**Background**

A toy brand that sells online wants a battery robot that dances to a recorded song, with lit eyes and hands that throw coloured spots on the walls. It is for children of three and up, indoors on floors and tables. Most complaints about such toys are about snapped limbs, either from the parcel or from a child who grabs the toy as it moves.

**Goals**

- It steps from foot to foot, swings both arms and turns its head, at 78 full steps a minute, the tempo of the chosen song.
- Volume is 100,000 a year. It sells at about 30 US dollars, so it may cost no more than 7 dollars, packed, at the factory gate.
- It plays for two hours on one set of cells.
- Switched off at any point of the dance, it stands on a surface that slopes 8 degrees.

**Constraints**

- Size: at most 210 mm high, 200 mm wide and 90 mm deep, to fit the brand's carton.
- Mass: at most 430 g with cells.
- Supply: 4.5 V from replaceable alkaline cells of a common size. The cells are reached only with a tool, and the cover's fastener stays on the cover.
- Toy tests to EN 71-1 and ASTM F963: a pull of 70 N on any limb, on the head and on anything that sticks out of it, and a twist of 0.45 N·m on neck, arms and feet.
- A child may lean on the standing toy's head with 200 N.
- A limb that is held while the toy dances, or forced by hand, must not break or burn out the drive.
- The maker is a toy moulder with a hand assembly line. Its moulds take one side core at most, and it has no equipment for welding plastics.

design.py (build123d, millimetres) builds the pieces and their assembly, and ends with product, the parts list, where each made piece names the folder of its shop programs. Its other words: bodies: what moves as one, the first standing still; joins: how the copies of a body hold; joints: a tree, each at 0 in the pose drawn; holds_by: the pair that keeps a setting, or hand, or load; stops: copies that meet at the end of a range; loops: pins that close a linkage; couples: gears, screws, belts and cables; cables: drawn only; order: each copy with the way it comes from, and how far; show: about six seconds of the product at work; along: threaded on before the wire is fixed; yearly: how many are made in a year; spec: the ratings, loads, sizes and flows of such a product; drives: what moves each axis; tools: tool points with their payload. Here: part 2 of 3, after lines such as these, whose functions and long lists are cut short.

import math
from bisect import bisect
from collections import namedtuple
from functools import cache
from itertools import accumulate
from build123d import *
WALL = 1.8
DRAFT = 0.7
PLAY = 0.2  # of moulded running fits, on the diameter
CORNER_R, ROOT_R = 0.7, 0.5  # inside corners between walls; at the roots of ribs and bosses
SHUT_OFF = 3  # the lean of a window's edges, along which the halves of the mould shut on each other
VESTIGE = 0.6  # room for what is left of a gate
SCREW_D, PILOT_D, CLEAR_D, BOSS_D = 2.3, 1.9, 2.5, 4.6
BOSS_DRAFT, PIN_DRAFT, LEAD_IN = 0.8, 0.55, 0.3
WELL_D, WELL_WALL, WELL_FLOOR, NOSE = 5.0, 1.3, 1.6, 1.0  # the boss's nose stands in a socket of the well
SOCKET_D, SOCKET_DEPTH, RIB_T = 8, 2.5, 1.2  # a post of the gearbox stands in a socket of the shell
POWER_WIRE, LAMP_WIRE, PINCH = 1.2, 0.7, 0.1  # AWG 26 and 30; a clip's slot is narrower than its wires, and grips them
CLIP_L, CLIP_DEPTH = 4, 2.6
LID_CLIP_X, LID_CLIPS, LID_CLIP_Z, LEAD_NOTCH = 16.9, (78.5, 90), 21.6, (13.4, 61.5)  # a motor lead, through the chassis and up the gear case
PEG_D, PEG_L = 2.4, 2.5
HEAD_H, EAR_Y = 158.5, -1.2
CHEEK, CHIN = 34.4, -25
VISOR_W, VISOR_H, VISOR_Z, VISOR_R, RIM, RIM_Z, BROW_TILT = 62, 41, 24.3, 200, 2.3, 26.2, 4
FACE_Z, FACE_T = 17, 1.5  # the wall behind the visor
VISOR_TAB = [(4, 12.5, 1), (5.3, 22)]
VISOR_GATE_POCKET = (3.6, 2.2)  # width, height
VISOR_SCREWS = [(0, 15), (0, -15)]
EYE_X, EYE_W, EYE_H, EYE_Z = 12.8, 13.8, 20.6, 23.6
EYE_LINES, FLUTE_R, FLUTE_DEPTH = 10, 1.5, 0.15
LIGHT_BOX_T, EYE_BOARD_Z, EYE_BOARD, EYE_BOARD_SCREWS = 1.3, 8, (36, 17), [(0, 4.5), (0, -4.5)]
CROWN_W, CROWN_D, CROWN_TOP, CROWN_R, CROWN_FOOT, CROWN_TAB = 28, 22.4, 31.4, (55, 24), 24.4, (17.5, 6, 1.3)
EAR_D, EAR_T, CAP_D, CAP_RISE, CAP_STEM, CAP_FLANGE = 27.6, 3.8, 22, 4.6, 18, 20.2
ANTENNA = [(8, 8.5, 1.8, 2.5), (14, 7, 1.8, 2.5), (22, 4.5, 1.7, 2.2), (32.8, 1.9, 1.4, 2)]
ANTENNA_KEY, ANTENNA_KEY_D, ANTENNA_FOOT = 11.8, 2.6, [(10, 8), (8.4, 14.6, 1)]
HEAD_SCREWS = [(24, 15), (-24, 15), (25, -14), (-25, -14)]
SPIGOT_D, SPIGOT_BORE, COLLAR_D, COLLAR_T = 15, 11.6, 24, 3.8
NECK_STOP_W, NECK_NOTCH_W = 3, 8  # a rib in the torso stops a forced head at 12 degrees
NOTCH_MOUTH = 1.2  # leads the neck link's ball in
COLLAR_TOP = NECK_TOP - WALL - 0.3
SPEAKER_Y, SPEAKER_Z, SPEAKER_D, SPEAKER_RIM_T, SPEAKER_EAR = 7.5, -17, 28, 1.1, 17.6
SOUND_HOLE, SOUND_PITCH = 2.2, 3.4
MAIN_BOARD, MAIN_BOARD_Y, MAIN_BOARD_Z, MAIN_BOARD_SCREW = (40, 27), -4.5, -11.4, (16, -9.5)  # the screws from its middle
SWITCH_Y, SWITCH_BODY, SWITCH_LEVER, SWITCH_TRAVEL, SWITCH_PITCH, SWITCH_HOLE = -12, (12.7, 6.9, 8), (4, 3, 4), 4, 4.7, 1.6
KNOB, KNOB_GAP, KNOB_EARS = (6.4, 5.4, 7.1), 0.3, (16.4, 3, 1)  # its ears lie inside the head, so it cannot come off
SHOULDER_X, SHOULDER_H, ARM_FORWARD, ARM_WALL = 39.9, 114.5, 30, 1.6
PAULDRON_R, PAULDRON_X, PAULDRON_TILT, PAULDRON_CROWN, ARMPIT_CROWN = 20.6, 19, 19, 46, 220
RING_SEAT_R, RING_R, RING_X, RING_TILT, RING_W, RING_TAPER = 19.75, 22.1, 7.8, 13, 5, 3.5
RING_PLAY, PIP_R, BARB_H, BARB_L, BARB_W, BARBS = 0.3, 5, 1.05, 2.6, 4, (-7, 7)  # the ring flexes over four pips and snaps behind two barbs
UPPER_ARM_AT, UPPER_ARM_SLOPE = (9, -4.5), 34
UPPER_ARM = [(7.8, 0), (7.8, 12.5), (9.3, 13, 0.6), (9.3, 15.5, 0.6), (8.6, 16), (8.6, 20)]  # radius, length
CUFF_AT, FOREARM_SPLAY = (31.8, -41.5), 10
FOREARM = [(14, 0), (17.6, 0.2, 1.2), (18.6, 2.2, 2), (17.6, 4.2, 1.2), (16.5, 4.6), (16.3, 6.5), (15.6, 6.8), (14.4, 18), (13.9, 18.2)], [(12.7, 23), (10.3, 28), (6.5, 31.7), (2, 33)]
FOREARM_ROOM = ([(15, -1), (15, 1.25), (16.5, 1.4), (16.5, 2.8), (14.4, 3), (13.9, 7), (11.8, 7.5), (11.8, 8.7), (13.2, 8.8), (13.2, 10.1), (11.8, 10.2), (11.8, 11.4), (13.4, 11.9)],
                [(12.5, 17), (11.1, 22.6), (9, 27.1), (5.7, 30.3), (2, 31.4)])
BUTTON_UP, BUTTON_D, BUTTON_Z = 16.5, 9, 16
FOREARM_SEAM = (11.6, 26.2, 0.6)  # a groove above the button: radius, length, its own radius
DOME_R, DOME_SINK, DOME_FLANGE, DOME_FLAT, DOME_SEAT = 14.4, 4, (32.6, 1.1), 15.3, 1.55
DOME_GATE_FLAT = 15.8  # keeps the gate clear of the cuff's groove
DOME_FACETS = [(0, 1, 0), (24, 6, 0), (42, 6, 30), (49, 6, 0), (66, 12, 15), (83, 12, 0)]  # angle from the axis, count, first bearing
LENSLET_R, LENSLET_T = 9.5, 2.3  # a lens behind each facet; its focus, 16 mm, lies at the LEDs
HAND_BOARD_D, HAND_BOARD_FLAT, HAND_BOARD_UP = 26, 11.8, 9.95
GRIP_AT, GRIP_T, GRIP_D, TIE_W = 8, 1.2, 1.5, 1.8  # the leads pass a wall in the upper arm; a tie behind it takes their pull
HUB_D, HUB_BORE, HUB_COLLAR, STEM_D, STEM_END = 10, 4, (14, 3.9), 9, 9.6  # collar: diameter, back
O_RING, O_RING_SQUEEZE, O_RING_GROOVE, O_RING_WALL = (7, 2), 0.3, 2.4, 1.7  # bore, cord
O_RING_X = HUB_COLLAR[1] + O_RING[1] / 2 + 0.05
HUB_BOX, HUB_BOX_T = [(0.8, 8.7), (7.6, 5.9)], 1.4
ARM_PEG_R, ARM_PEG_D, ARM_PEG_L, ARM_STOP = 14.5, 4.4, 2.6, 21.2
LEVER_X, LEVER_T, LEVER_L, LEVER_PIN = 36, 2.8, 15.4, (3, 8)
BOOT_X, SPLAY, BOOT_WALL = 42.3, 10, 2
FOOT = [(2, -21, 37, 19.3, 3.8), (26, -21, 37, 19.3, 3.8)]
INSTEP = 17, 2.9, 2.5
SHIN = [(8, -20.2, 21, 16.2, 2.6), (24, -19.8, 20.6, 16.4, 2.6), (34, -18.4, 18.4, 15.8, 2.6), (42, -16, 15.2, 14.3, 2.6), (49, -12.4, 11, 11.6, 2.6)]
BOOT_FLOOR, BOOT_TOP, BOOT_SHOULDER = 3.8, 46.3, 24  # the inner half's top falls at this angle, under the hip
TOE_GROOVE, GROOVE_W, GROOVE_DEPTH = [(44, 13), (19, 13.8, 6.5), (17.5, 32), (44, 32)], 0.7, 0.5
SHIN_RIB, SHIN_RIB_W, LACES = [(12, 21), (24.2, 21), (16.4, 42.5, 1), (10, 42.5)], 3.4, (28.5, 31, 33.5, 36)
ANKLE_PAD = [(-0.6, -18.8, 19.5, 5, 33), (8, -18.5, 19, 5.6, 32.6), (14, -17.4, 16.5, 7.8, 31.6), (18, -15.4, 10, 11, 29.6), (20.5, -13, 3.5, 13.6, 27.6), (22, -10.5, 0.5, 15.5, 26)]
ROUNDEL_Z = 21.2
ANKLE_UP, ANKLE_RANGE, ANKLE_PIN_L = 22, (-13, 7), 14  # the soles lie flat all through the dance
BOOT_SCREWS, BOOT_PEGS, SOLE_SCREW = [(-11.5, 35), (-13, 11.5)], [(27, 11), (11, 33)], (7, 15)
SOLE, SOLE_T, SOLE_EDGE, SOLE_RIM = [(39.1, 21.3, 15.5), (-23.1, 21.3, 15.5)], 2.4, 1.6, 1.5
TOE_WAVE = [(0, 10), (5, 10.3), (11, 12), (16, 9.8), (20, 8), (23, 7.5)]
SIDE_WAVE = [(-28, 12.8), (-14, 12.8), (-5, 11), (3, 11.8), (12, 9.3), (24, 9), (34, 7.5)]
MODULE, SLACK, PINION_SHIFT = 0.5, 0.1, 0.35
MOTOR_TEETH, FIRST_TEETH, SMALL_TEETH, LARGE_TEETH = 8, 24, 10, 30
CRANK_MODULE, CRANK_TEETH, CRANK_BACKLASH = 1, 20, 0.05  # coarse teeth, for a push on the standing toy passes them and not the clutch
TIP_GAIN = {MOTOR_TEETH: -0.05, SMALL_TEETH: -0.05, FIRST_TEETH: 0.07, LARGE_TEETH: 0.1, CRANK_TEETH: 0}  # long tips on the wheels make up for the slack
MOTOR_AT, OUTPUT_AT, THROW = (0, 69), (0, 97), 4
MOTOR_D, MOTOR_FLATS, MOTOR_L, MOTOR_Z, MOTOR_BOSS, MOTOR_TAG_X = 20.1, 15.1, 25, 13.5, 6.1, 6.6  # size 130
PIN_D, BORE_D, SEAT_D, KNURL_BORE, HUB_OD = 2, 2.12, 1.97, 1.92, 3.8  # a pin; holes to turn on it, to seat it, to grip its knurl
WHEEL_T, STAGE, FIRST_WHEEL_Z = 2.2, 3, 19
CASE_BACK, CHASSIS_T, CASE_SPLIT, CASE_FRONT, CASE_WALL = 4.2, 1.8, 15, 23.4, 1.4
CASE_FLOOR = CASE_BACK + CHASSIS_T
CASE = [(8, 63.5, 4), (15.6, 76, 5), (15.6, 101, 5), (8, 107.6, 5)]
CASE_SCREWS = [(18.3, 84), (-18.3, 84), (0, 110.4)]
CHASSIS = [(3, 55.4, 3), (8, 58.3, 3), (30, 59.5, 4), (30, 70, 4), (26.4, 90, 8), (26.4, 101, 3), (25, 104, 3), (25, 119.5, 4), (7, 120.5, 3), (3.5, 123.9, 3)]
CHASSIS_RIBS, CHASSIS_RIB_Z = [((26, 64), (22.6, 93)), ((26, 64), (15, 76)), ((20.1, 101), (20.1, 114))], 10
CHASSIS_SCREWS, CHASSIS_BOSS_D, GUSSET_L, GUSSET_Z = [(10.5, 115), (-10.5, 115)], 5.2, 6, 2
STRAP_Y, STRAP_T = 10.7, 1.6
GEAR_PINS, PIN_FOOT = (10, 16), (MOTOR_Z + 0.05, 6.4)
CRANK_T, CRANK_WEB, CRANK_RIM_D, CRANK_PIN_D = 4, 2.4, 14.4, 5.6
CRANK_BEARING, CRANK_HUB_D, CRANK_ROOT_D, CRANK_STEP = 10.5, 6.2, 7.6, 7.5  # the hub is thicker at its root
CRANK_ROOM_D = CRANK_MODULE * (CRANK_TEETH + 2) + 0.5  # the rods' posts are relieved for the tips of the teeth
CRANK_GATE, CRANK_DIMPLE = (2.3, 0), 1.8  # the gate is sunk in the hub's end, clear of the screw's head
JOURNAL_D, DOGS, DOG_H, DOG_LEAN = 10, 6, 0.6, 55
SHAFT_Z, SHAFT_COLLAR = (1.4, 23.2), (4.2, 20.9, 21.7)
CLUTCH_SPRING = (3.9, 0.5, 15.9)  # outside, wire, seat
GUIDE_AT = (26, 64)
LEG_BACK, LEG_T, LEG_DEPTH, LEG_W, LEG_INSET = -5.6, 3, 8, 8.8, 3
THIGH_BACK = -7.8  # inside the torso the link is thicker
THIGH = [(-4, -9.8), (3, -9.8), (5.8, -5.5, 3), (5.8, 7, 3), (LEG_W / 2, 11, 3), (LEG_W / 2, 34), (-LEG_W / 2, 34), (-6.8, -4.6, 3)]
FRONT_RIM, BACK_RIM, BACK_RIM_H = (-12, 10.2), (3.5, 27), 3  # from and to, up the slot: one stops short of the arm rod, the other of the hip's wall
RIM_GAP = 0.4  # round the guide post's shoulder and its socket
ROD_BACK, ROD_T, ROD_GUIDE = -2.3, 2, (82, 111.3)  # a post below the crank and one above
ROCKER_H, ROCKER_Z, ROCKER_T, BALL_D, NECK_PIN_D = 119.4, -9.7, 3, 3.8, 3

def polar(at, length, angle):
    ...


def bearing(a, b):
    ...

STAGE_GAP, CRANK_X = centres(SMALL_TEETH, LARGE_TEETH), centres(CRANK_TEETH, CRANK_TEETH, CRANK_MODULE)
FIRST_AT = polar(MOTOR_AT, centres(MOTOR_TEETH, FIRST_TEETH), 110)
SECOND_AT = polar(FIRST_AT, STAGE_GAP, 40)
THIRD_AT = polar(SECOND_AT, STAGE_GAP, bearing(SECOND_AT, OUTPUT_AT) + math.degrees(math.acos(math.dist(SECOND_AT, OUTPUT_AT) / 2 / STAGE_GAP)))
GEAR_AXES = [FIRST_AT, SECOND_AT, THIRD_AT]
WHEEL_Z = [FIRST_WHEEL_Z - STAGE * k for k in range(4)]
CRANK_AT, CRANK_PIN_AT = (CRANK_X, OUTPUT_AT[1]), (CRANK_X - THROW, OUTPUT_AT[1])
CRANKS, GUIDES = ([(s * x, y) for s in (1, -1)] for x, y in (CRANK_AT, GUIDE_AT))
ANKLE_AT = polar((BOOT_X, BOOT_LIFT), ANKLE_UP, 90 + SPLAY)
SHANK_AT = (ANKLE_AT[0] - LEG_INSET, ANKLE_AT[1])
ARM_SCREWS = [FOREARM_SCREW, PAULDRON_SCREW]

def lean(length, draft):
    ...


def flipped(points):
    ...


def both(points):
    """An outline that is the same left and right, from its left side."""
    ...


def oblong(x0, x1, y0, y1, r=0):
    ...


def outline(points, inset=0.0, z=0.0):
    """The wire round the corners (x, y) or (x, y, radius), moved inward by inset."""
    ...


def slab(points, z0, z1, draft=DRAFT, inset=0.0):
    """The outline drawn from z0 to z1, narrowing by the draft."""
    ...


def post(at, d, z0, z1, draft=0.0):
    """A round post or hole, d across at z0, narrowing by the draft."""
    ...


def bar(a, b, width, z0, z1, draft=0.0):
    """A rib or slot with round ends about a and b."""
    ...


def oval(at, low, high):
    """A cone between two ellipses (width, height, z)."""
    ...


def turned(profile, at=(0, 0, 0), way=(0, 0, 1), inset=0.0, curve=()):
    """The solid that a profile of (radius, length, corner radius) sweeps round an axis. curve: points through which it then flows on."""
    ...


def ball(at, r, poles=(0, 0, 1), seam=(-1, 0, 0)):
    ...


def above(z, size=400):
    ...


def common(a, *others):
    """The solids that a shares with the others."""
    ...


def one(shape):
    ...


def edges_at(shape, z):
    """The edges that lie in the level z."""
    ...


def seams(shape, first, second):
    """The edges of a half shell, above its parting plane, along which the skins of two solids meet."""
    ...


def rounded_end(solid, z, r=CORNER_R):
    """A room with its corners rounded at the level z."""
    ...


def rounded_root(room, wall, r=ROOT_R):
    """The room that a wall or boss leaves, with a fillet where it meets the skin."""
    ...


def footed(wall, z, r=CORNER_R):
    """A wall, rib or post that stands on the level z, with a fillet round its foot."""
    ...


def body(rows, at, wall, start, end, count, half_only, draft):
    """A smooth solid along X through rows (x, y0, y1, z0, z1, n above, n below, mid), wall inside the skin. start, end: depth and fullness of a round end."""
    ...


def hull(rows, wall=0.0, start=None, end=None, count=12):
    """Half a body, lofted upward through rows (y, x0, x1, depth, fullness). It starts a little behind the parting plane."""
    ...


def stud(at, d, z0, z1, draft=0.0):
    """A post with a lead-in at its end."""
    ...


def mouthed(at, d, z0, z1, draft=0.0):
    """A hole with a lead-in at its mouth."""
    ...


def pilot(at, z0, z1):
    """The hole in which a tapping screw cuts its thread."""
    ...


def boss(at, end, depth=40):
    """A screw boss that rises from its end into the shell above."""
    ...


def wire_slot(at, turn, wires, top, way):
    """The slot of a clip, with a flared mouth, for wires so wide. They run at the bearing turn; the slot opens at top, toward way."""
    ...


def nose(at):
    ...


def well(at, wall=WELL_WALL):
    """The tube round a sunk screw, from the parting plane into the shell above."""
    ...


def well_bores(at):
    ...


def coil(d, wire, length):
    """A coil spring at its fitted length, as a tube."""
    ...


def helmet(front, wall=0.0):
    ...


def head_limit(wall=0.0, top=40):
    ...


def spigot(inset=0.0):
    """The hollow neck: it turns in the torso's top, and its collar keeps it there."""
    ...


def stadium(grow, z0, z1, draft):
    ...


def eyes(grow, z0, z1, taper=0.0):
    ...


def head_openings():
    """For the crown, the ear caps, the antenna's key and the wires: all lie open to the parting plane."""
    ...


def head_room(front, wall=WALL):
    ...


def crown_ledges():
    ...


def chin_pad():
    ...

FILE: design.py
def collar_notch(width, start=SPIGOT_D / 2 + 0.1, flare=DRAFT):
    ends = [outline(oblong(-half, half, CHIN - 8, COLLAR_TOP - HEAD_H + CORNER_R + 0.2), z=z) for half, z in ((width / 2, start), (width / 2 + lean(15 - start, flare), 15))]
    return Solid.make_loft(ends, ruled=True)


def visor_gate_pocket():
    """Behind the rim, at the visor's foot: the vestige of its gate lies here."""
    (width, height), low = VISOR_GATE_POCKET, -VISOR_H / 2
    return slab(oblong(-width / 2, width / 2, low - VESTIGE, low + 1.2, 0.4), FACE_Z + FACE_T + height, FACE_Z - 1, -SHUT_OFF)


def make_head_front():
    seat = FACE_Z + FACE_T
    with BuildPart() as rim:
        add(stadium(RIM + 0.15, 15, 30, DRAFT))
        split(bisect_by=Plane.XY.offset(RIM_Z).rotated((BROW_TILT, 0, 0)), keep=Keep.BOTTOM)
        fillet(rim.faces().sort_by(Axis.Z)[-1].edges(), 1.3)
    with BuildPart() as shell:
        add(common(helmet(True), head_limit()))
        add(slab(oblong(-0.5, 0.5, 21, 34), 9, 22, 0) - helmet(True, 0.4), mode=Mode.SUBTRACT)  # groove in the forehead
        add([rim.part, *common(spigot(), above(0))])
        fillet(seams(shell, spigot(), head_limit()), CORNER_R)
        add(rounded_end(head_room(True), FACE_Z).cut(*[boss(at, -NOSE) for at in HEAD_SCREWS], *crown_ledges(), chin_pad()), mode=Mode.SUBTRACT)
        add([nose(at) for at in HEAD_SCREWS])
        add([rounded_end(stadium(0, seat, 32, -DRAFT), seat), collar_notch(NECK_NOTCH_W), *head_openings()], mode=Mode.SUBTRACT)
        add(visor_gate_pocket(), mode=Mode.SUBTRACT)
        add(eyes(-0.6, FACE_Z - 1, FACE_Z + 3) + [post(at, BOSS_D + 0.4, FACE_Z - 1, FACE_Z + 3) for at in VISOR_SCREWS], mode=Mode.SUBTRACT)
    return shell.part


SPEAKER_SCREWS = [(s * SPEAKER_EAR, SPEAKER_Y) for s in (1, -1)]
MAIN_BOARD_SCREWS = [(s * MAIN_BOARD_SCREW[0], MAIN_BOARD_Y + MAIN_BOARD_SCREW[1]) for s in (1, -1)]


def make_head_back():
    at, seat = (0, SPEAKER_Y), -SPEAKER_Z
    room = rounded_root(head_room(False), post(at, SPEAKER_D + 2.6, seat - SPEAKER_RIM_T + 0.2, 35, -DRAFT))  # round the speaker's cradle
    for place in MAIN_BOARD_SCREWS:
        room = rounded_root(room, post(place, BOSS_D, -MAIN_BOARD_Z, 35, -BOSS_DRAFT))
    throat = post(at, SPEAKER_D - 3.5, seat - 1, 35, 2)
    chamber = common(head_room(False), throat)[0]
    chamber = chamber.fillet(CORNER_R, seams(chamber, throat, head_room(False)))
    grille = [(SOUND_PITCH * (i + j / 2), SOUND_PITCH * j * math.sqrt(3) / 2) for i in range(-3, 4) for j in range(-3, 4) if abs(i + j) <= 3]
    slot_x, slot_y = (KNOB[0] + SWITCH_TRAVEL) / 2 + 0.3, KNOB[1] / 2 + 0.3
    with BuildPart() as shell:
        add(common(helmet(False), head_limit()))
        add(common(spigot(), above(0)))
        fillet(seams(shell, spigot(), head_limit()), CORNER_R)
        inside = [well(at) for at in HEAD_SCREWS] + [bar((x, y), (x - math.copysign(0.8, x), y), BOSS_D, seat - SPEAKER_RIM_T, 35, -BOSS_DRAFT) for x, y in SPEAKER_SCREWS]
        add(room.cut(*inside, *crown_ledges(), chin_pad()), mode=Mode.SUBTRACT)
        add([chamber, post(at, SPEAKER_D + 0.3, 10, seat)], mode=Mode.SUBTRACT)
        add([hole for places, end in ((SPEAKER_SCREWS, seat - SPEAKER_RIM_T), (MAIN_BOARD_SCREWS, -MAIN_BOARD_Z)) for at in places for hole in common(pilot(at, end, 35), head_room(False))], mode=Mode.SUBTRACT)
        add(head_openings() + [bore for at in HEAD_SCREWS for bore in well_bores(at)], mode=Mode.SUBTRACT)
        add([post((x, SPEAKER_Y + y), SOUND_HOLE, seat + 0.5, 30) for x, y in grille], mode=Mode.SUBTRACT)
        add(slab(oblong(-slot_x, slot_x, SWITCH_Y - slot_y, SWITCH_Y + slot_y, 0.8), 19, 30, 0), mode=Mode.SUBTRACT)
        add([collar_notch(BALL_D + PLAY), collar_notch(BALL_D + PLAY, COLLAR_D / 2 - NOTCH_MOUTH - 0.3, 45)], mode=Mode.SUBTRACT)  # the neck link's ball runs here
    return shell.part.mirror(Plane.XY)


def visor_face(inset=0.0):
    return ball((0, 0, VISOR_Z - VISOR_R), VISOR_R - inset, (0, 1, 0), (0, 0, -1))


def make_visor():
    foot = FACE_Z + FACE_T
    with BuildPart() as visor:
        add(common(stadium(-0.1, foot, 30, DRAFT), visor_face()))
        chamfer(edges_at(visor, foot), ROOT_R)  # clears the fillet of its seat
        add(common(common(slab(both(VISOR_TAB), VISOR_Z - 2, 30, 3), stadium(-0.3, foot, 30, DRAFT))[0], visor_face(-0.9)))
        room = common(stadium(-1.5, foot - 1, 30, DRAFT), visor_face(1.6))[0]
        add([room, *eyes(0.1, foot, 30)], mode=Mode.SUBTRACT)
        add([post(at, BOSS_D, FACE_Z + 0.05, VISOR_Z - 1.4, -BOSS_DRAFT) for at in VISOR_SCREWS])
        add([pilot(at, FACE_Z + 0.05, FACE_Z + 5.3) for at in VISOR_SCREWS], mode=Mode.SUBTRACT)
    return visor.part


def make_eye_lens():
    foot, pitch = FACE_Z + FACE_T, EYE_H / (EYE_LINES + 1)
    with BuildPart() as lens:
        add(bar((-EYE_X + 2, 0), (EYE_X - 2, 0), EYE_H + 3.6, foot, foot + 1.2))
        add(eyes(0.05, foot + 1, EYE_Z, 0.1))
        add([post((0, y), 2, foot + 1, VISOR_Z - 1.85) for y in (8, -8)])  # the visor bears on these
        add(eyes(-1.2, foot - 1, EYE_Z - 1.4, 0.1), mode=Mode.SUBTRACT)
        with BuildSketch(Plane.YZ):  # shallow flutes across the eyes
            with Locations((0, EYE_Z + FLUTE_R - FLUTE_DEPTH)), GridLocations(pitch, 0, EYE_LINES, 1):
                Circle(FLUTE_R)
        extrude(amount=25, both=True, mode=Mode.SUBTRACT)
    return lens.part


def funnels(grow, z0=FACE_Z, z1=EYE_BOARD_Z + 0.3):
    return [oval((x, 0), (EYE_W - 1 + 2 * grow, EYE_H - 1 + 2 * grow, z0), (6.5 + 2 * grow, 6.5 + 2 * grow, z1)) for x in (EYE_X, -EYE_X)]


def make_light_box():
    back = FACE_Z - LIGHT_BOX_T
    with BuildPart() as box:
        add(slab(both([(3.5, -18.5, 3), (5, -12), (21.5, -12, 7), (21.5, 12, 7), (5, 12), (3.5, 18.5, 3)]), FACE_Z, back, 0))
        add(funnels(1.3, FACE_Z - 0.5))
        add([post(at, BOSS_D, EYE_BOARD_Z, back, -BOSS_DRAFT) for at in EYE_BOARD_SCREWS])
        add(funnels(0), mode=Mode.SUBTRACT)
        add([pilot(at, EYE_BOARD_Z, back) for at in EYE_BOARD_SCREWS] + [post(at, CLEAR_D, back, FACE_Z) for at in VISOR_SCREWS], mode=Mode.SUBTRACT)
    return box.part


def crown_shape(wall=0.0):
    dome = Solid.make_torus(CROWN_R[0] - CROWN_R[1], CROWN_R[1] - wall, Plane((0, 0, CROWN_TOP - CROWN_FOOT - CROWN_R[0]), x_dir=(0, 0, -1), z_dir=(0, 1, 0)))
    w, d = CROWN_W - 2 * wall, CROWN_D - 2 * wall
    return common(oval((0, 0), (w, d, -wall), (w - 0.2, d - 0.2, 9)), dome)


def make_crown():
    """Upright, from its foot."""
    with BuildPart() as crown:
        add(crown_shape())
        with BuildSketch():
            RectangleRounded(2 * CROWN_TAB[0], CROWN_TAB[1], 1)
        extrude(amount=CROWN_TAB[2])
        add(crown_shape(1.5), mode=Mode.SUBTRACT)
    return crown.part


def ear_ring(fin=None):
    """From the cheek outward."""
    with BuildPart() as ring:
        add(turned([(EAR_D / 2, 0), (EAR_D / 2, EAR_T, 1.2), (5, EAR_T)]))
        if fin:
            add(fin)
        add([post((0, 0), CAP_FLANGE + 0.3, -1, 5), post((0, 0), CAP_D + PLAY, EAR_T - 0.8, 5)], mode=Mode.SUBTRACT)
    return ring.part


def make_ear_ring():
    return ear_ring()


def make_antenna():
    rows = [(y, -half, half, -thick, thick, n, n, 0) for y, half, thick, n in ANTENNA]
    fin = body(rows, Plane((0, 0, EAR_T / 2), x_dir=(0, 1, 0), z_dir=(0, 0, 1)), 0, None, (2, 2, 2), 20, False, 1.5)
    foot = [slab(both(ANTENNA_FOOT), EAR_T / 2, z, 3) for z in (0, EAR_T)]
    return ear_ring([fin, *foot, post((0, ANTENNA_KEY), ANTENNA_KEY_D, 0.5, -1.1)])


def cap_bore():
    top = EAR_T + CAP_RISE - 1.5
    return turned([(CAP_STEM / 2 - 1.3, -WALL - 1.7), (CAP_STEM / 2 - 1.45, top - 2.3)], curve=[(5.5, top - 1.1), (3.3, top - 0.4), (1.2, top - 0.1)])


def make_ear_cap():
    inner, r = -WALL - 0.25, CAP_STEM / 2
    with BuildPart() as cap:
        with BuildSketch(Plane.XZ):
            with BuildLine():
                edge = Polyline((0, inner - 1.4), (r - 1, inner - 1.4), (CAP_FLANGE / 2, inner - 1.2), (CAP_FLANGE / 2, inner - 0.1), (r, inner), (r, EAR_T - 0.85), (CAP_D / 2, EAR_T - 0.75), (CAP_D / 2, EAR_T + 0.3))
                TangentArc((0, EAR_T + CAP_RISE), edge @ 1, tangent=(1, 0))
                Line((0, EAR_T + CAP_RISE), edge @ 0)
            make_face()
        revolve(axis=Axis.Z)
        add(cap_bore(), mode=Mode.SUBTRACT)
    return cap.part


def make_speaker_clamp():
    with BuildPart() as clamp:
        with BuildSketch():
            Circle(SPEAKER_D / 2)
            SlotCenterToCenter(2 * SPEAKER_EAR, 6)
            Circle(SPEAKER_D / 2 - 2, mode=Mode.SUBTRACT)
            with GridLocations(2 * SPEAKER_EAR, 0, 2, 1):
                Circle(CLEAR_D / 2, mode=Mode.SUBTRACT)
        extrude(amount=1.4)
    return clamp.part


def make_switch_knob():
    with BuildPart() as knob:
        add(slab(oblong(-KNOB[0] / 2, KNOB[0] / 2, -KNOB[1] / 2, KNOB[1] / 2, 0.8), 0, KNOB[2]))
        fillet(knob.faces().sort_by(Axis.Z)[-1].edges(), 0.5)
        with BuildSketch():
            RectangleRounded(*KNOB_EARS[:2], 0.8)
        extrude(amount=KNOB_EARS[2])
        with BuildSketch():  # pushed on the switch's lever
            Rectangle(SWITCH_LEVER[0] - 0.04, SWITCH_LEVER[1] - 0.04)
        extrude(amount=SWITCH_LEVER[2] - KNOB_GAP, mode=Mode.SUBTRACT)
    return knob.part


# Arms. Each half is built for the left arm, toward +z.

def slanted(x, tilt):
    return Plane((x, 0, 0), x_dir=(0, 0, -1), z_dir=(*polar((0, 0), 1, -tilt), 0))


def along_forearm(profile, curve):
    return turned(profile, (*CUFF_AT, 0), (*polar((0, 0), 1, 90 + FOREARM_SPLAY), 0), curve=curve)


def along_upper_arm(profile):
    return turned(profile, (*UPPER_ARM_AT, 0), (*polar((0, 0), 1, -UPPER_ARM_SLOPE), 0))


def pauldron(r, wall):
    with BuildPart() as cap:
        add(turned([(r, -2), (r, 30)], way=(1, 0, 0)))
        add(ball((*polar((PAULDRON_X, 0), -PAULDRON_CROWN, -PAULDRON_TILT), 0), PAULDRON_CROWN - wall), mode=Mode.INTERSECT)
        fillet(cap.faces().filter_by(GeomType.SPHERE)[0].edges(), 3 - wall)
        add(ball((ARMPIT_CROWN, 0, 0), ARMPIT_CROWN - wall, seam=(1, 0, 0)), mode=Mode.INTERSECT)
    return one(cap.part)


def ring_seat(grow=0.0):
    """The slight taper that carries the shoulder ring."""
    return turned([(RING_SEAT_R + grow + lean(x, 0.7) * math.copysign(1, x), x) for x in (-6, 26)], way=(1, 0, 0))


@cache
def arm_skin():
    round_seat = one(turned([(24, -5), (24, 25)], way=(1, 0, 0)) - ring_seat())
    r, up, cord = FOREARM_SEAM
    seam = Solid.make_torus(r, cord, Plane((*polar(CUFF_AT, up, 90 + FOREARM_SPLAY), 0), x_dir=(0, 0, -1), z_dir=(*polar((0, 0), 1, 90 + FOREARM_SPLAY), 0)))
    with BuildPart() as skin:
        add(pauldron(PAULDRON_R, 0))
        add(round_seat.split(slanted(RING_X + RING_W / 2, RING_TILT + RING_TAPER), Keep.BOTTOM), mode=Mode.SUBTRACT)
        add(along_upper_arm(UPPER_ARM))
        split(bisect_by=Plane.XY)
        add(along_forearm(*FOREARM).split(Plane.XY) - seam)
    return one(skin.part)


def arm_room(wall=ARM_WALL):
    r = UPPER_ARM[0][0] - wall
    return [pauldron(RING_SEAT_R - wall, wall), along_upper_arm([(1, -1.5), (r, -1), (r, 21), (1, 22)])]


def hub_bore(d, x0, x1):
    return turned([((d + PLAY) / 2, x0), ((d + PLAY) / 2, x1)], way=(1, 0, 0))


def hub_box(wall):
    return slab(HUB_BOX + [(x, -y) for x, y in HUB_BOX[::-1]], -1 if wall else -2, 22, -PIN_DRAFT if wall else PIN_DRAFT, -wall)


def o_ring_wall():
    """Across the hub's box. Its seat is flared at the parting, so that the halves close without nipping the ring."""
    r, x0, x1 = O_RING[0] / 2 + O_RING[1] - O_RING_SQUEEZE, O_RING_X - O_RING_WALL / 2, O_RING_X + O_RING_WALL / 2
    wall = slab(oblong(x0 + 0.1, x1 - 0.1, -HUB_BOX[0][1] + 0.9, HUB_BOX[0][1] - 0.9), -1, 22, -PIN_DRAFT)
    return wall.cut(turned([(r, x0 - 1), (r, x1 + 1)], way=(1, 0, 0)), slab(oblong(x0 - 2, x1 + 2, -r - 0.9, r + 0.9), -1.2, 1.6, 22))


def barb(y):
    """A ramp beside the ring's inner edge."""
    edge = RING_X - RING_W / 2 - 0.15 + y * math.tan(math.radians(RING_TILT - RING_TAPER))
    ramp = turned([(RING_SEAT_R - 0.2, edge - BARB_L - 1), (RING_SEAT_R + BARB_H + 0.35, edge + 1)], way=(1, 0, 0))
    return common(Pos(edge, y) * Rot(0, 0, RING_TAPER - RING_TILT) * slab(oblong(-BARB_L, 0, -BARB_W / 2, BARB_W / 2), RING_SEAT_R - 3, 25), ramp)[0]


def pip(y):
    """A shallow swelling under the ring, which centres it."""
    x = RING_X + y * math.tan(math.radians(RING_TILT))
    reach = RING_SEAT_R + lean(x, 0.7) + RING_PLAY - 0.02 - PIP_R
    return ball((x, *polar((0, 0), reach, math.degrees(math.acos(y / RING_SEAT_R)))), PIP_R, (1, 0, 0), (0, 0, -1))


@cache
def arm_half(front):
    button = polar(CUFF_AT, BUTTON_UP, 90 + FOREARM_SPLAY)
    keys = [Pos(*CUFF_AT) * Rot(0, 0, FOREARM_SPLAY) * slab(oblong(-18, -flat - 0.18, up - 1.9, up + 0.9), -1, 8, -PIN_DRAFT)
            for flat, up in ((HAND_BOARD_FLAT, HAND_BOARD_UP), (DOME_FLAT, DOME_SEAT + DOME_FLANGE[1]))]
    grip = along_upper_arm([(7, GRIP_AT - 0.15), (7, GRIP_AT + GRIP_T + 0.15)]) - along_upper_arm(
        [(7.5, GRIP_AT - 1), (7.5, GRIP_AT - 0.1), (GRIP_D / 2, GRIP_AT), (GRIP_D / 2, GRIP_AT + GRIP_T), (7.5, GRIP_AT + GRIP_T + 0.1), (7.5, GRIP_AT + GRIP_T + 1)])
    with BuildPart() as room:
        add([*arm_room(), along_forearm(*FOREARM_ROOM)])
        add([boss(at, -NOSE) if front else well(at) for at in ARM_SCREWS], mode=Mode.SUBTRACT)
        add([hub_box(HUB_BOX_T) - hub_box(0), o_ring_wall(), *keys, grip], mode=Mode.SUBTRACT)
    with BuildPart() as shell:
        add([arm_skin(), *[pip(y) for y in BARBS]])
        add(common(turned([(ARM_PEG_D / 2 - 0.4, -ARM_PEG_L), (ARM_PEG_D / 2, 0.4 - ARM_PEG_L), (ARM_PEG_D / 2, 1)], (0, -ARM_PEG_R, 0), (1, 0, 0)), above(0)))
        if front:
            add(turned([(BUTTON_D / 2 + 0.8, 11), (BUTTON_D / 2, BUTTON_Z - 0.8), (BUTTON_D / 2 - 0.9, BUTTON_Z - 0.7), (BUTTON_D / 2 - 1.1, BUTTON_Z), (2, BUTTON_Z)], (*button, 0)))
            add([bar(polar(button, 1.7, a), polar(button, -1.7, a), 0.7, BUTTON_Z - 0.3, BUTTON_Z + 1) for a in (FOREARM_SPLAY, FOREARM_SPLAY + 90)], mode=Mode.SUBTRACT)
        else:
            add([barb(y) for y in BARBS])
        add(room.part, mode=Mode.SUBTRACT)
        add([hub_bore(HUB_D, -1, 2), hub_bore(STEM_D, HUB_BOX[1][0] - 0.5, STEM_END + 1)], mode=Mode.SUBTRACT)
        if front:
            add([nose(at) for at in ARM_SCREWS])
        else:
            add([bore for at in ARM_SCREWS for bore in well_bores(at)], mode=Mode.SUBTRACT)
    return shell.part


def make_left_arm_front():
    return arm_half(True)


def make_right_arm_front():
    return arm_half(True).mirror(Plane.YZ)


def make_left_arm_back():
    return arm_half(False).mirror(Plane.XY)


def make_right_arm_back():
    return make_left_arm_back().mirror(Plane.YZ)


def make_shoulder_ring():
    """A half-round band, wider at the top of the arm."""
    rims = []
    for angle in (-90, -55, -25, 0, 25, 55, 90):
        across, out = math.sin(math.radians(angle)), 1.1 * (1 - math.cos(math.radians(angle)))
        tilt = RING_TILT + RING_TAPER * across
        rims.append(slanted(RING_X + (RING_W / 2 - 0.02) * across, tilt) * Wire.make_ellipse(RING_R - out, (RING_R - out) / math.cos(math.radians(tilt))))
    with BuildPart() as ring:
        add(Solid.make_loft(rims))
        add(ring_seat(RING_PLAY), mode=Mode.SUBTRACT)
    return ring.part


def lever_bore(x0=-20):
    return turned([(HUB_BORE / 2 + 0.2, x0), (HUB_BORE / 2 + 0.2, LEVER_X - SHOULDER_X - LEVER_T), (HUB_BORE / 2, STEM_END + 0.2)], way=(1, 0, 0))


def make_shoulder_lever():
    """Along the shoulder axis; the lever points to +y."""
    out = LEVER_X - SHOULDER_X
    inner, (collar, back) = out - LEVER_T, HUB_COLLAR
    face = [(d / 2, ARM_WALL + d * d / 8 / ARMPIT_CROWN) for d in (HUB_D, collar)]  # it lies on the arm's crowned wall
    groove = [(O_RING[0] / 2, back), (O_RING[0] / 2, back + O_RING_GROOVE), (STEM_D / 2, back + O_RING_GROOVE + 0.1)]
    with BuildPart() as lever:
        add(turned([(HUB_D / 2, out - 1), *face, (collar / 2, back - 0.08), *groove, (STEM_D / 2, STEM_END - 0.8), (STEM_D / 2 - 0.8, STEM_END)], way=(1, 0, 0)))
        add(turned([(3, inner), (HUB_D / 2 + 1.5, inner + 0.2), (HUB_D / 2 + 1.5, out - 0.1), (3, out)], way=(1, 0, 0)))
        with BuildSketch(Plane.YZ.offset(inner + 0.2)):
            Polygon((4, -2.9), (LEVER_L / 2, -2.9), (LEVER_L, -1.8), (LEVER_L, 1.8), (LEVER_L / 2, 2.9), (4, 2.9), align=None)
            with Locations((LEVER_L, 0)):
                Circle(1.8)
        extrude(amount=LEVER_T - 0.8)  # it stands back from the flange, which takes a pull on the arm
        add(turned([(LEVER_PIN[0] / 2 - 0.4, inner - LEVER_PIN[1]), (LEVER_PIN[0] / 2, inner - LEVER_PIN[1] + 0.4), (LEVER_PIN[0] / 2, inner + 1)], (0, LEVER_L, 0), (1, 0, 0)))
        add(lever_bore(), mode=Mode.SUBTRACT)
    return lever.part

def make_dome():
    """From its flange's back; each facet, with the lens behind it, throws a spot of light."""
    centre = Vector(0, 0, DOME_FLANGE[1] + DOME_SEAT - DOME_SINK)
    ways = [Vector(*polar((0, 0), math.sin(math.radians(slope)), first + 360 * k / count), math.cos(math.radians(slope))) for slope, count, first in DOME_FACETS for k in range(count)]
    with BuildPart() as room:
        add(ball((0, 0, centre.Z - 0.5), DOME_R - 1, (0, 1, 0), (0, 0, -1)))
        for way in ways[:-DOME_FACETS[-1][1]]:  # the last ring is too steep to draw from the mould
            across = way.cross(Vector(0.3, 1, 0))
            add(ball(centre + way * (DOME_R - LENSLET_T + LENSLET_R), LENSLET_R, across, way), mode=Mode.SUBTRACT)
    with BuildPart() as dome:
        Cylinder(DOME_R + 0.45, 2 * DOME_R, align=(Align.CENTER, Align.CENTER, Align.MIN))
        for way in ways:
            split(bisect_by=Plane(centre + way * DOME_R, z_dir=way), keep=Keep.BOTTOM)
        Cylinder(DOME_FLANGE[0] / 2, DOME_FLANGE[1], align=(Align.CENTER, Align.CENTER, Align.MIN))
        split(bisect_by=Plane.YZ.offset(-DOME_FLAT))  # the flat keys it in the cuff
        split(bisect_by=Plane.YZ.offset(DOME_GATE_FLAT), keep=Keep.BOTTOM)
        add(room.part, mode=Mode.SUBTRACT)
    return dome.part


# Boots. Each half is built toward +z.

def boot_limit(inner, wall=0.0):
    with BuildPart() as limit:
        add(slab(oblong(-35, 45, BOOT_FLOOR - 0.2, BOOT_TOP), -0.4 if wall else 0, ROUNDEL_Z - wall, 0.55, wall))
        if inner:
            split(bisect_by=Plane((0, BOOT_TOP, 1), z_dir=(0, *polar((0, 0), 1, BOOT_SHOULDER))).offset(-wall), keep=Keep.BOTTOM)
    return one(limit.part)


@cache
def boot_upper(wall=0.0):
    """The shin and the swelling on the ankle."""
    rows = [(*row, 2, 2, (row[3] + row[4]) / 2) for row in ANKLE_PAD]
    return [hull(SHIN, wall, count=9), body(rows, Plane((0, 0, 0), x_dir=(0, 0, 1), z_dir=(0, 1, 0)), wall, None, None, 8, False, 0)]


def boot_room(inner, wall=BOOT_WALL):
    return common(hull(FOOT, wall, end=INSTEP, count=16).fuse(*boot_upper(wall)), boot_limit(inner, wall))[0]


def leg_slot(inner):
    """The window in the boot's top. Its ends stop the ankle."""
    slope = bearing(SHANK_AT, GUIDE_AT) - 90
    reach = LEG_W / 2 + LEG_INSET * math.cos(math.radians(slope)) * (1 if inner else -1) + 0.03
    slot = slab(oblong(LEG_BACK - 0.3, LEG_BACK + LEG_DEPTH + 0.3, 12, 37), reach, reach - 20, -1)
    return Pos(0, ANKLE_UP, 0) * Rot(slope - SPLAY - ANKLE_RANGE[0] if inner else ANKLE_RANGE[1] - slope + SPLAY, 0, 0) * slot


def sole_pilot():
    return Pos(SOLE_SCREW[0], 0, SOLE_SCREW[1]) * Rot(-90, 0, 0) * pilot((0, 0), BOOT_FLOOR - 1, BOOT_FLOOR + 7.3)


@cache
def boot_half(inner):
    cheeks = [slab(oblong(x, x + s * 1.4, ANKLE_UP - 4, ANKLE_UP + 4), -1, 25, -DRAFT) for x, s in ((LEG_BACK - 0.35, -1), (LEG_BACK + LEG_DEPTH + 0.35, 1))]
    pin_ends = [LEG_BACK + LEG_DEPTH / 2 + s * (ANKLE_PIN_L / 2 + 0.15) for s in (-1, 1)]
    cheeks += [slab(oblong(x - 1.8, x + 1.8, ANKLE_UP - 0.6, ANKLE_UP + 0.6), -1, 25, -DRAFT) for x in pin_ends]  # these shut the pin in
    sole_boss = slab(oblong(SOLE_SCREW[0] - BOSS_D / 2, SOLE_SCREW[0] + BOSS_D / 2, 0, BOOT_FLOOR + 8.3), SOLE_SCREW[1] - BOSS_D / 2, 25, -DRAFT)
    (x0, y0), (x1, y1, _) = SHIN_RIB[1:3]
    laces = [post((x0 + (x1 - x0) * (y - y0) / (y1 - y0) - 0.1, y), 1.3, -1, SHIN_RIB_W + 1) for y in LACES]
    with BuildPart() as shell:
        add(hull(FOOT, end=INSTEP, count=16))
        add(slab(TOE_GROOVE, -1, 22, -0.55).cut(slab(TOE_GROOVE, -2, 23, 0.55, GROOVE_W), hull(FOOT, GROOVE_DEPTH, end=INSTEP, count=16)), mode=Mode.SUBTRACT)
        add([*boot_upper(), slab(SHIN_RIB, -0.3, SHIN_RIB_W, 14) - laces])
        add(boot_limit(inner), mode=Mode.INTERSECT)
        inside = [well(at) if inner else boss(at, -NOSE) for at in BOOT_SCREWS]
        inside += [post(at, PEG_D + 2.6, -1, 30, -BOSS_DRAFT) - post(at, PEG_D + PLAY, -1, 30, PIN_DRAFT) if inner else post(at, PEG_D + 0.4, -1, 30, -BOSS_DRAFT) for at in BOOT_PEGS]
        add(boot_room(inner).cut(*inside, *cheeks, sole_boss), mode=Mode.SUBTRACT)
        add([leg_slot(inner), sole_pilot(), turned([(BORE_D / 2, x) for x in pin_ends], (0, ANKLE_UP, 0), (1, 0, 0))], mode=Mode.SUBTRACT)
        if inner:
            add([bore for at in BOOT_SCREWS for bore in well_bores(at)], mode=Mode.SUBTRACT)
        else:
            add([nose(at) for at in BOOT_SCREWS] + [stud(at, PEG_D, 0, -PEG_L, PIN_DRAFT) for at in BOOT_PEGS])
    return shell.part


def make_left_boot_inner():
    return boot_half(True)


def make_left_boot_outer():
    return boot_half(False).mirror(Plane.XY)


def make_right_boot_inner():
    return boot_half(True).mirror(Plane.XY)


def make_right_boot_outer():
    return boot_half(False)


SOLE_SCREWS = [(SOLE_SCREW[0], s * SOLE_SCREW[1]) for s in (1, -1)]
SOLE_PLAN = SOLE + [(x, -y, r) for x, y, r in SOLE[::-1]]


def make_sole():
    """Flat on its tread, the toe toward +x."""
    def wave(plane, points, start, length):
        with BuildPart() as crest:
            with BuildSketch(plane.offset(start)):
                with BuildLine():
                    Spline(points)
                    Polyline(points[-1], (points[-1][0], -1), (points[0][0], -1), points[0])
                make_face()
            extrude(amount=length)
        return one(crest.part)

    with BuildPart() as sole:
        add(slab(SOLE_PLAN, 0, 14, 0.6))
        fillet(sole.faces().sort_by(Axis.Z)[0].edges(), SOLE_EDGE)
        add(wave(Plane.YZ, flipped(TOE_WAVE[:0:-1]) + TOE_WAVE, 20, 25) + wave(Plane.XZ, SIDE_WAVE, -25, 50), mode=Mode.INTERSECT)
        add(slab(SOLE_PLAN, SOLE_T, 15, -0.6, SOLE_RIM + 0.3), mode=Mode.SUBTRACT)
        add([post(at, WELL_D + 2.6, 1, BOOT_FLOOR - 0.06) for at in SOLE_SCREWS])
        add([bar((x, -10), (x, 10), 1.2, 1, BOOT_FLOOR - 0.2) for x in (-14, 28)])
        add([cut for at in SOLE_SCREWS for cut in (post(at, WELL_D, -1, BOOT_FLOOR - 1.6), post(at, CLEAR_D, 0, 5))], mode=Mode.SUBTRACT)
    return sole.part


@cache
def leg_link():
    up, slot_way, front = bearing(SHANK_AT, GUIDE_AT), bearing(GUIDE_AT, CRANK_PIN_AT), LEG_BACK + LEG_DEPTH
    spare = math.dist(GUIDE_AT, CRANK_PIN_AT) - math.dist(GUIDE_AT, CRANK_AT)
    length, thigh_front, back = math.dist(SHANK_AT, GUIDE_AT) - THROW - 6.5, LEG_BACK + LEG_T, THIGH_BACK - BACK_RIM_H
    ends = [polar(GUIDE_AT, spare + s * (THROW + 1), slot_way) for s in (1, -1)]  # of the slot for the guide post

    def on_shank(along, across):
        return polar(polar(SHANK_AT, along, up), across, up - 90)

    def on_thigh(points):
        return [(*polar(polar(GUIDE_AT, along, slot_way), across, slot_way - 90), *r) for across, along, *r in points]

    with BuildPart() as leg:
        add([slab(on_thigh(THIGH), THIGH_BACK, thigh_front, 0), bar(SHANK_AT, GUIDE_AT, LEG_W, LEG_BACK, thigh_front)])
        add(bar(on_shank(length + 3, 0), GUIDE_AT, LEG_W, LEG_BACK, THIGH_BACK))
        add([post(CRANK_PIN_AT, CRANK_PIN_D + 4.2, LEG_BACK, z) for z in (thigh_front, THIGH_BACK)])
        add(slab([on_shank(a, s * LEG_W / 2) for a, s in ((0, 1), (length + 4, 1), (length + 4, -1), (0, -1))], thigh_front, front, 0.6))
        for span, foot, top, passing in ((FRONT_RIM, thigh_front, front, BOSS_D + 2), (BACK_RIM, THIGH_BACK, back, SOCKET_D)):
            add(common(*[slab(on_thigh(points), foot, top, 0.6) for points in (THIGH, oblong(-LEG_W, LEG_W, *span))]))
            add(bar(*on_thigh([(0, spare + s * THROW) for s in (1, -1)]), passing + 2 * RIM_GAP, foot, top, -0.6), mode=Mode.SUBTRACT)
        add(post(ANKLE_AT, 6.6, LEG_BACK, front, 0.6))
        for k in range(5):  # pockets that leave a zigzag brace
            s, middle = (-1) ** k, 8.2 + 5.3 * k
            corners = [on_shank(middle - 4, s * 3.1), on_shank(min(middle + 4, length + 0.8), s * 3.1), on_shank(middle, s * -2.6)]
            add(slab([(*c, 0.5) for c in corners], front, LEG_BACK + 1.6, 0.6), mode=Mode.SUBTRACT)
        add(bar(on_shank(1, -2), on_shank(4.4, -2), 2.2, front, LEG_BACK + 1.6, 0.6), mode=Mode.SUBTRACT)
        add([bar(*ends, BOSS_D + PLAY, THIGH_BACK, thigh_front + 0.01, -PIN_DRAFT), post(CRANK_PIN_AT, CRANK_PIN_D + PLAY, THIGH_BACK, 0, -PIN_DRAFT)], mode=Mode.SUBTRACT)
        for mouth, floor in ((thigh_front, LEG_BACK - 0.4), (back, THIGH_BACK)):  # cored from both faces
            add(bar(polar(ends[0], 7.2, slot_way), polar(CRANK_PIN_AT, -7, slot_way), BOSS_D, mouth, floor, 0.6), mode=Mode.SUBTRACT)
        add(mouthed(ANKLE_AT, BORE_D, front, LEG_BACK - 1), mode=Mode.SUBTRACT)
    return leg.part


def make_left_leg_link():
    return leg_link()


def make_right_leg_link():
    return leg_link().mirror(Plane.YZ)


# Gear train

def teeth(count, shift=0.0, first=0.0, module=MODULE, backlash=0.0):
    """The face of an involute gear, 20 degrees, with a tooth at the bearing first."""
    pitch, pressure = module * count / 2, math.radians(20)
    base, root, tip = pitch * math.cos(pressure), pitch - module * (1.25 - shift), pitch + module * (1 + shift) + TIP_GAIN[count]

    def half_angle(r):
        here = math.acos(min(base / r, 1))
        return math.degrees((math.pi / 2 + 2 * shift * math.tan(pressure) - backlash / module) / count + math.tan(pressure) - pressure - math.tan(here) + here)

    low, edges = max(base, root), []
    radii = (low, (low + tip) / 2, tip)
    for k in range(count):
        middle = first + 360 * k / count
        rising, falling = ([polar((0, 0), r, middle + s * half_angle(r)) for r in radii] for s in (-1, 1))
        feet = [polar((0, 0), root, middle + a) for a in (-half_angle(low), half_angle(low), 360 / count - half_angle(low))]
        edges += [Edge.make_three_point_arc(*rising), Edge.make_line(rising[2], falling[2]), Edge.make_three_point_arc(*falling), Edge.make_line(feet[1], feet[2])]
        if low > root:
            edges += [Edge.make_line(feet[0], rising[0]), Edge.make_line(falling[0], feet[1])]
    return Face(Wire(edges))


def meshed(at, count, other_at, other_count, other_turn):
    """How far a gear is turned so that its teeth lie in the other's gaps."""
    way = bearing(other_at, at)
    return way + 180 + 180 / count + (way - other_turn) * other_count / count


THIRD_TURN = meshed(THIRD_AT, SMALL_TEETH, OUTPUT_AT, LARGE_TEETH, 0)
SECOND_TURN = meshed(SECOND_AT, SMALL_TEETH, THIRD_AT, LARGE_TEETH, THIRD_TURN)
FIRST_TURN = meshed(FIRST_AT, SMALL_TEETH, SECOND_AT, LARGE_TEETH, SECOND_TURN)
MOTOR_TURN = meshed(MOTOR_AT, MOTOR_TEETH, FIRST_AT, FIRST_TEETH, FIRST_TURN)
PINION_L, MOTOR_PINION = 3.8, (15.4, 6)
DOG_FACE, DOG_R, OUTPUT_BEARING = WHEEL_Z[3] - DOG_H, (3.5, 4.6), WHEEL_Z[3] - 0.2


def make_motor_pinion():
    with BuildPart() as pinion:
        with BuildSketch():
            add(teeth(MOTOR_TEETH, PINION_SHIFT))
            Circle(KNURL_BORE / 2, mode=Mode.SUBTRACT)  # pressed on the knurl of the motor's shaft
        extrude(amount=MOTOR_PINION[1])
    return pinion.part


def compound_gear(count):
    with BuildPart() as gear:
        extrude(teeth(count, -PINION_SHIFT), WHEEL_T, (0, 0, 1))
        extrude(teeth(SMALL_TEETH, PINION_SHIFT), PINION_L, (0, 0, -1))
        Hole(BORE_D / 2)
    return gear.part


def make_first_gear():
    return compound_gear(FIRST_TEETH)


def make_middle_gear():
    return compound_gear(LARGE_TEETH)


def dogs(first, z0, z1):
    """Face teeth of the slip clutch; their flanks lean, so they ride over each other under an overload, either way round."""
    def level(middle, wider, z):
        corners = [(r, s * (lean(r, 90 / DOGS) + wider - 0.03)) for r, s in ((DOG_R[0], -1), (DOG_R[1], -1), (DOG_R[1], 1), (DOG_R[0], 1))]
        return Rot(0, 0, middle) * outline(corners, z=z)

    run = lean(DOG_H / 2, DOG_LEAN) / math.cos(math.radians(90 / DOGS))
    return [Solid.make_loft([level(middle, run, z0), level(middle, -run, z1)], ruled=True) for middle in (first + 360 * k / DOGS for k in range(DOGS))]


def crank_wheel(first):
    """The wheel of a crank or centre gear, cored out to a web inside its rim."""
    with BuildPart() as wheel:
        extrude(teeth(CRANK_TEETH, 0, first, CRANK_MODULE, CRANK_BACKLASH), CRANK_T, (0, 0, 1))
        add(post((0, 0), CRANK_RIM_D, CRANK_T, CRANK_WEB, 1), mode=Mode.SUBTRACT)
    return wheel.part


def make_clutch_gear():
    with BuildPart() as gear:
        extrude(teeth(LARGE_TEETH, -PINION_SHIFT), WHEEL_T, (0, 0, 1))
        add(post((0, 0), HUB_OD, CLUTCH_SPRING[2] - WHEEL_Z[3], WHEEL_T, -0.5))
        add(dogs(0, 0, -DOG_H))
        Hole(BORE_D / 2)
    return gear.part


def make_centre_gear():
    pin, shoulder = (0, THROW), ROCKER_Z + ROCKER_T / 2 + 0.2
    with BuildPart() as gear:
        add([crank_wheel(0), post((0, 0), JOURNAL_D, CRANK_WEB, DOG_FACE, PIN_DRAFT)])
        add(post((0, 0), 2 * DOG_R[0] - 0.3, DOG_FACE, 1.6, 0.5) - post((0, 0), HUB_OD + 0.3, DOG_FACE, 1.6, -0.5), mode=Mode.SUBTRACT)
        add(dogs(180 / DOGS, DOG_FACE, WHEEL_Z[3]))
        add([bar((0, THROW - 0.8), (0, THROW + 0.8), NECK_PIN_D + 0.6, shoulder, 0, -PIN_DRAFT), stud(pin, NECK_PIN_D, shoulder, shoulder - ROCKER_T - 0.5)])
        add(mouthed((0, 0), KNURL_BORE, DOG_FACE, SHAFT_Z[0]), mode=Mode.SUBTRACT)  # pressed on the shaft's knurl
    return gear.part


def make_crank_gear():
    pin, end = (THROW, 0), THIGH_BACK - 0.2
    with BuildPart() as gear:
        add([crank_wheel(180 / CRANK_TEETH), post(pin, CRANK_PIN_D, CRANK_WEB, CRANK_T - 0.2, 1), stud(pin, CRANK_PIN_D + 0.1, 0, end, PIN_DRAFT)])
        add([stud((0, 0), CRANK_ROOT_D + 0.1, CRANK_WEB, CRANK_STEP, PIN_DRAFT), stud((0, 0), CRANK_HUB_D + 0.1, CRANK_STEP, CRANK_BEARING + 0.1, PIN_DRAFT)])
        add([pilot((0, 0), CRANK_BEARING + 0.1, 1.4), pilot(pin, end, CRANK_WEB - 0.2)], mode=Mode.SUBTRACT)
        add(bar(CRANK_GATE, (CRANK_HUB_D, 0), CRANK_DIMPLE, CRANK_BEARING + 0.1 - VESTIGE, CRANK_BEARING + 1, -SHUT_OFF), mode=Mode.SUBTRACT)
    return gear.part


def make_output_shaft():
    r, (collar, low, high) = PIN_D / 2, SHAFT_COLLAR
    with BuildPart() as shaft:
        add(turned([(r - 0.2, SHAFT_Z[0]), (r, SHAFT_Z[0] + 0.35), (r, low, 0.2), (collar / 2, low, 0.2), (collar / 2, high, 0.2), (r, high, 0.2), (r, SHAFT_Z[1] - 0.35), (r - 0.2, SHAFT_Z[1])]))
    return shaft.part


def make_clutch_spring():
    return coil(CLUTCH_SPRING[0], CLUTCH_SPRING[1], SHAFT_COLLAR[1] - CLUTCH_SPRING[2])


def motor_shape(grow, z0, z1, draft):
    return common(post(MOTOR_AT, MOTOR_D + 2 * grow, z0, z1, draft), slab(oblong(-20, 20, MOTOR_AT[1] - MOTOR_FLATS / 2, MOTOR_AT[1] + MOTOR_FLATS / 2), z0, z1, draft, -grow))[0]


STRAP_SCREWS = [(0, MOTOR_AT[1] + s * STRAP_Y) for s in (1, -1)]


def pivots():
    """The posts on the gearbox's back: place, width of the base, shoulder, end. The legs' guides end in sockets of the back shell."""
    return [*[(at, BOSS_D + 2, LEG_BACK + LEG_T + 0.2, THIGH_BACK - 0.2 - SOCKET_DEPTH) for at in GUIDES], ((0, ROCKER_H), BOSS_D + 3, ROCKER_Z + ROCKER_T / 2 + 0.2, ROCKER_Z - ROCKER_T / 2 - 0.2),
            *[((s * CRANK_X, y), BOSS_D + 2, ROD_BACK + ROD_T + 0.2, end) for s in (1, -1) for y, end in zip(ROD_GUIDE, (ROD_BACK, ROD_BACK - 0.2))]]


def case_ears(z0, z1, width, draft):
    return [bar(polar(at, -3, 90 if not at[0] else 90 - math.copysign(90, at[0])), at, width, z0, z1, draft) for at in CASE_SCREWS]


def make_gearbox_back():
    floor, tail, nose_end = CASE_FLOOR, MOTOR_Z - MOTOR_L, CHASSIS_RIB_Z + 0.2 + SOCKET_DEPTH
    with BuildPart() as room:
        add(slab(both(CASE), CASE_SPLIT + 1, floor, 0.6, CASE_WALL))
        add([motor_shape(1.6, CASE_SPLIT + 1, 0, -0.6), post(FIRST_AT, BOSS_D, CASE_SPLIT + 1, 0, -0.6), slab(oblong(-20, 20, 55, MOTOR_AT[1] + 5), CASE_SPLIT + 1, 0, -0.6)], mode=Mode.SUBTRACT)
        add([post(at, HUB_OD + 0.3, z - PINION_L - 0.2, 0, -1.2) for at, z in zip(GEAR_AXES[1:], WHEEL_Z[1:])], mode=Mode.SUBTRACT)
        add(post(OUTPUT_AT, JOURNAL_D + 2.6, OUTPUT_BEARING, 0, -0.6), mode=Mode.SUBTRACT)  # carries the centre gear; its end keeps the clutch gear in mesh
        fillet(edges_at(room, floor), CORNER_R)
    with BuildPart() as case:
        add(slab(both(CHASSIS), CASE_BACK, floor, 0))
        add([footed(wall, floor) for wall in (slab(both(CASE), CASE_SPLIT, floor, -0.6), motor_shape(1.6, CASE_SPLIT, floor, -0.6), *case_ears(CASE_SPLIT, floor, BOSS_D, -0.6))])
        add([footed(bar((x * 0.85, y), (x, y), CRANK_ROOT_D + 2.8, CRANK_BEARING, floor, -1), floor) for x, y in CRANKS])
        add([footed(bar(*ends, RIB_T, CHASSIS_RIB_Z, floor, -DRAFT), floor, ROOT_R) for line in CHASSIS_RIBS for ends in (line, flipped(line))])
        for at in GUIDES:  # each guide goes on through the plate, into a socket of the front shell
            add([footed(post(at, BOSS_D + 2, CHASSIS_RIB_Z + 0.2, floor, -BOSS_DRAFT), floor), stud(at, BOSS_D - 0.1, CHASSIS_RIB_Z + 0.2, nose_end, 0.6)])
        add(footed(bar((-6, ROCKER_H), (6, ROCKER_H), 1.8, floor, floor + 5, DRAFT), floor))  # backs the neck link's post
        add([footed(post(at, SOCKET_D, CASE_BACK, CASE_BACK - 1.5), CASE_BACK) for at in CHASSIS_SCREWS])
        add([footed(wall, CASE_BACK) for wall in (motor_shape(1.7, CASE_BACK, -3, 0.6), *[post(at, BOSS_D, tail + 0.03, CASE_BACK, -BOSS_DRAFT) for at in STRAP_SCREWS])])
        for at, base, shoulder, end in pivots():
            add([footed(post(at, base, shoulder, CASE_BACK, -BOSS_DRAFT), CASE_BACK), stud(at, BOSS_D, shoulder, end, 0.6)])
        add(slab(both(CHASSIS), tail - 1, CASE_SPLIT + 1, 0), mode=Mode.INTERSECT)
        pocket = motor_shape(PLAY / 2, MOTOR_Z, tail - 1, -0.5)
        add([room.part, rounded_end(pocket, MOTOR_Z), post(MOTOR_AT, MOTOR_BOSS + 0.1, MOTOR_Z - 1, CASE_SPLIT + 1)], mode=Mode.SUBTRACT)
        add(common(pocket, post(FIRST_AT, SEAT_D + 0.6, MOTOR_Z + 1, MOTOR_Z - 2)), mode=Mode.SUBTRACT)  # no feather edge under the first gear's pin
        add([mouthed(at, CHASSIS_BOSS_D + PLAY, CASE_BACK - 1.5, CASE_BACK) for at in CHASSIS_SCREWS], mode=Mode.SUBTRACT)
        add([post(at, CRANK_ROOM_D, CASE_BACK, ROD_BACK + ROD_T, -BOSS_DRAFT) for at in CRANKS], mode=Mode.SUBTRACT)
        add([pilot(at, end, CASE_BACK) for at, *_, end in pivots()] + [pilot(at, tail + 0.03, CASE_BACK) for at in STRAP_SCREWS], mode=Mode.SUBTRACT)
        add([pilot(at, CASE_SPLIT, floor) for at in CASE_SCREWS] + [pilot(at, nose_end, floor) for at in GUIDES] + [post(at, CLEAR_D, 0, floor + 1) for at in CHASSIS_SCREWS], mode=Mode.SUBTRACT)
        add(mouthed(OUTPUT_AT, JOURNAL_D + PLAY, CASE_BACK, OUTPUT_BEARING + 1, PIN_DRAFT), mode=Mode.SUBTRACT)
        add([bore for at in CRANKS for bore in (post(at, CRANK_HUB_D + PLAY, CRANK_BEARING, 0, -0.6), mouthed(at, CRANK_ROOT_D + PLAY + 0.05, CASE_BACK, CRANK_STEP + 0.3, PIN_DRAFT))], mode=Mode.SUBTRACT)
        add([bar((x, 55), (x, y), POWER_WIRE - PINCH, CASE_BACK - 1, floor + 1) for x, y in (LEAD_NOTCH, *flipped([LEAD_NOTCH]))], mode=Mode.SUBTRACT)
        add([post(at, SEAT_D, CASE_SPLIT + 1, z) for at, z in zip(GEAR_AXES, (MOTOR_Z, PIN_FOOT[1], PIN_FOOT[1]))], mode=Mode.SUBTRACT)
    return case.part


def make_gearbox_front():
    roof = CASE_FRONT - CASE_WALL
    with BuildPart() as case:
        add(slab(both(CASE), CASE_SPLIT, CASE_FRONT, 0.6))
        chamfer(case.faces().sort_by(Axis.Z)[-1].edges(), 0.7)
        add(case_ears(CASE_SPLIT, CASE_SPLIT + CASE_WALL, 5.6, 0))
        for at in ((s * LID_CLIP_X, y) for s in (1, -1) for y in LID_CLIPS):  # for the motor's leads
            add(bar(polar(at, CLIP_L / 2, 180), polar(at, CLIP_L / 2, 0), RIB_T + 0.2, CASE_SPLIT, LID_CLIP_Z, DRAFT))
            add(wire_slot(at, 90, POWER_WIRE, LID_CLIP_Z, 1), mode=Mode.SUBTRACT)
        add(slab(both(CASE), CASE_SPLIT, roof, 0.6, CASE_WALL), mode=Mode.SUBTRACT)
        fillet(edges_at(case, roof), CORNER_R)
        add([post(at, HUB_OD, z + WHEEL_T + 0.2, roof, -0.5) for at, z in zip(GEAR_AXES, WHEEL_Z)])
        fillet(edges_at(case, roof).filter_by(lambda edge: edge.is_closed), ROOT_R)
        ends = [foot + length + 0.05 for foot, length in zip(PIN_FOOT, GEAR_PINS)]
        add([mouthed(at, SEAT_D, z + WHEEL_T + 0.2, ends[k > 0]) for k, (at, z) in enumerate(zip(GEAR_AXES, WHEEL_Z))], mode=Mode.SUBTRACT)
        add([mouthed(OUTPUT_AT, BORE_D, roof, 30), post(MOTOR_AT, PIN_D + 1, CASE_SPLIT, 30)], mode=Mode.SUBTRACT)
        add([post(at, CLEAR_D, CASE_SPLIT, CASE_SPLIT + CASE_WALL) for at in CASE_SCREWS], mode=Mode.SUBTRACT)
    return case.part


def make_motor_strap():
    with BuildPart() as strap:
        with BuildSketch():
            SlotCenterToCenter(2 * STRAP_Y, 6, rotation=90)
            Circle(MOTOR_BOSS / 2 + 1.8)
            Circle(MOTOR_BOSS / 2 + 0.1, mode=Mode.SUBTRACT)
            with GridLocations(0, 2 * STRAP_Y, 1, 2):
                Circle(CLEAR_D / 2, mode=Mode.SUBTRACT)
        extrude(amount=STRAP_T)
    return strap.part
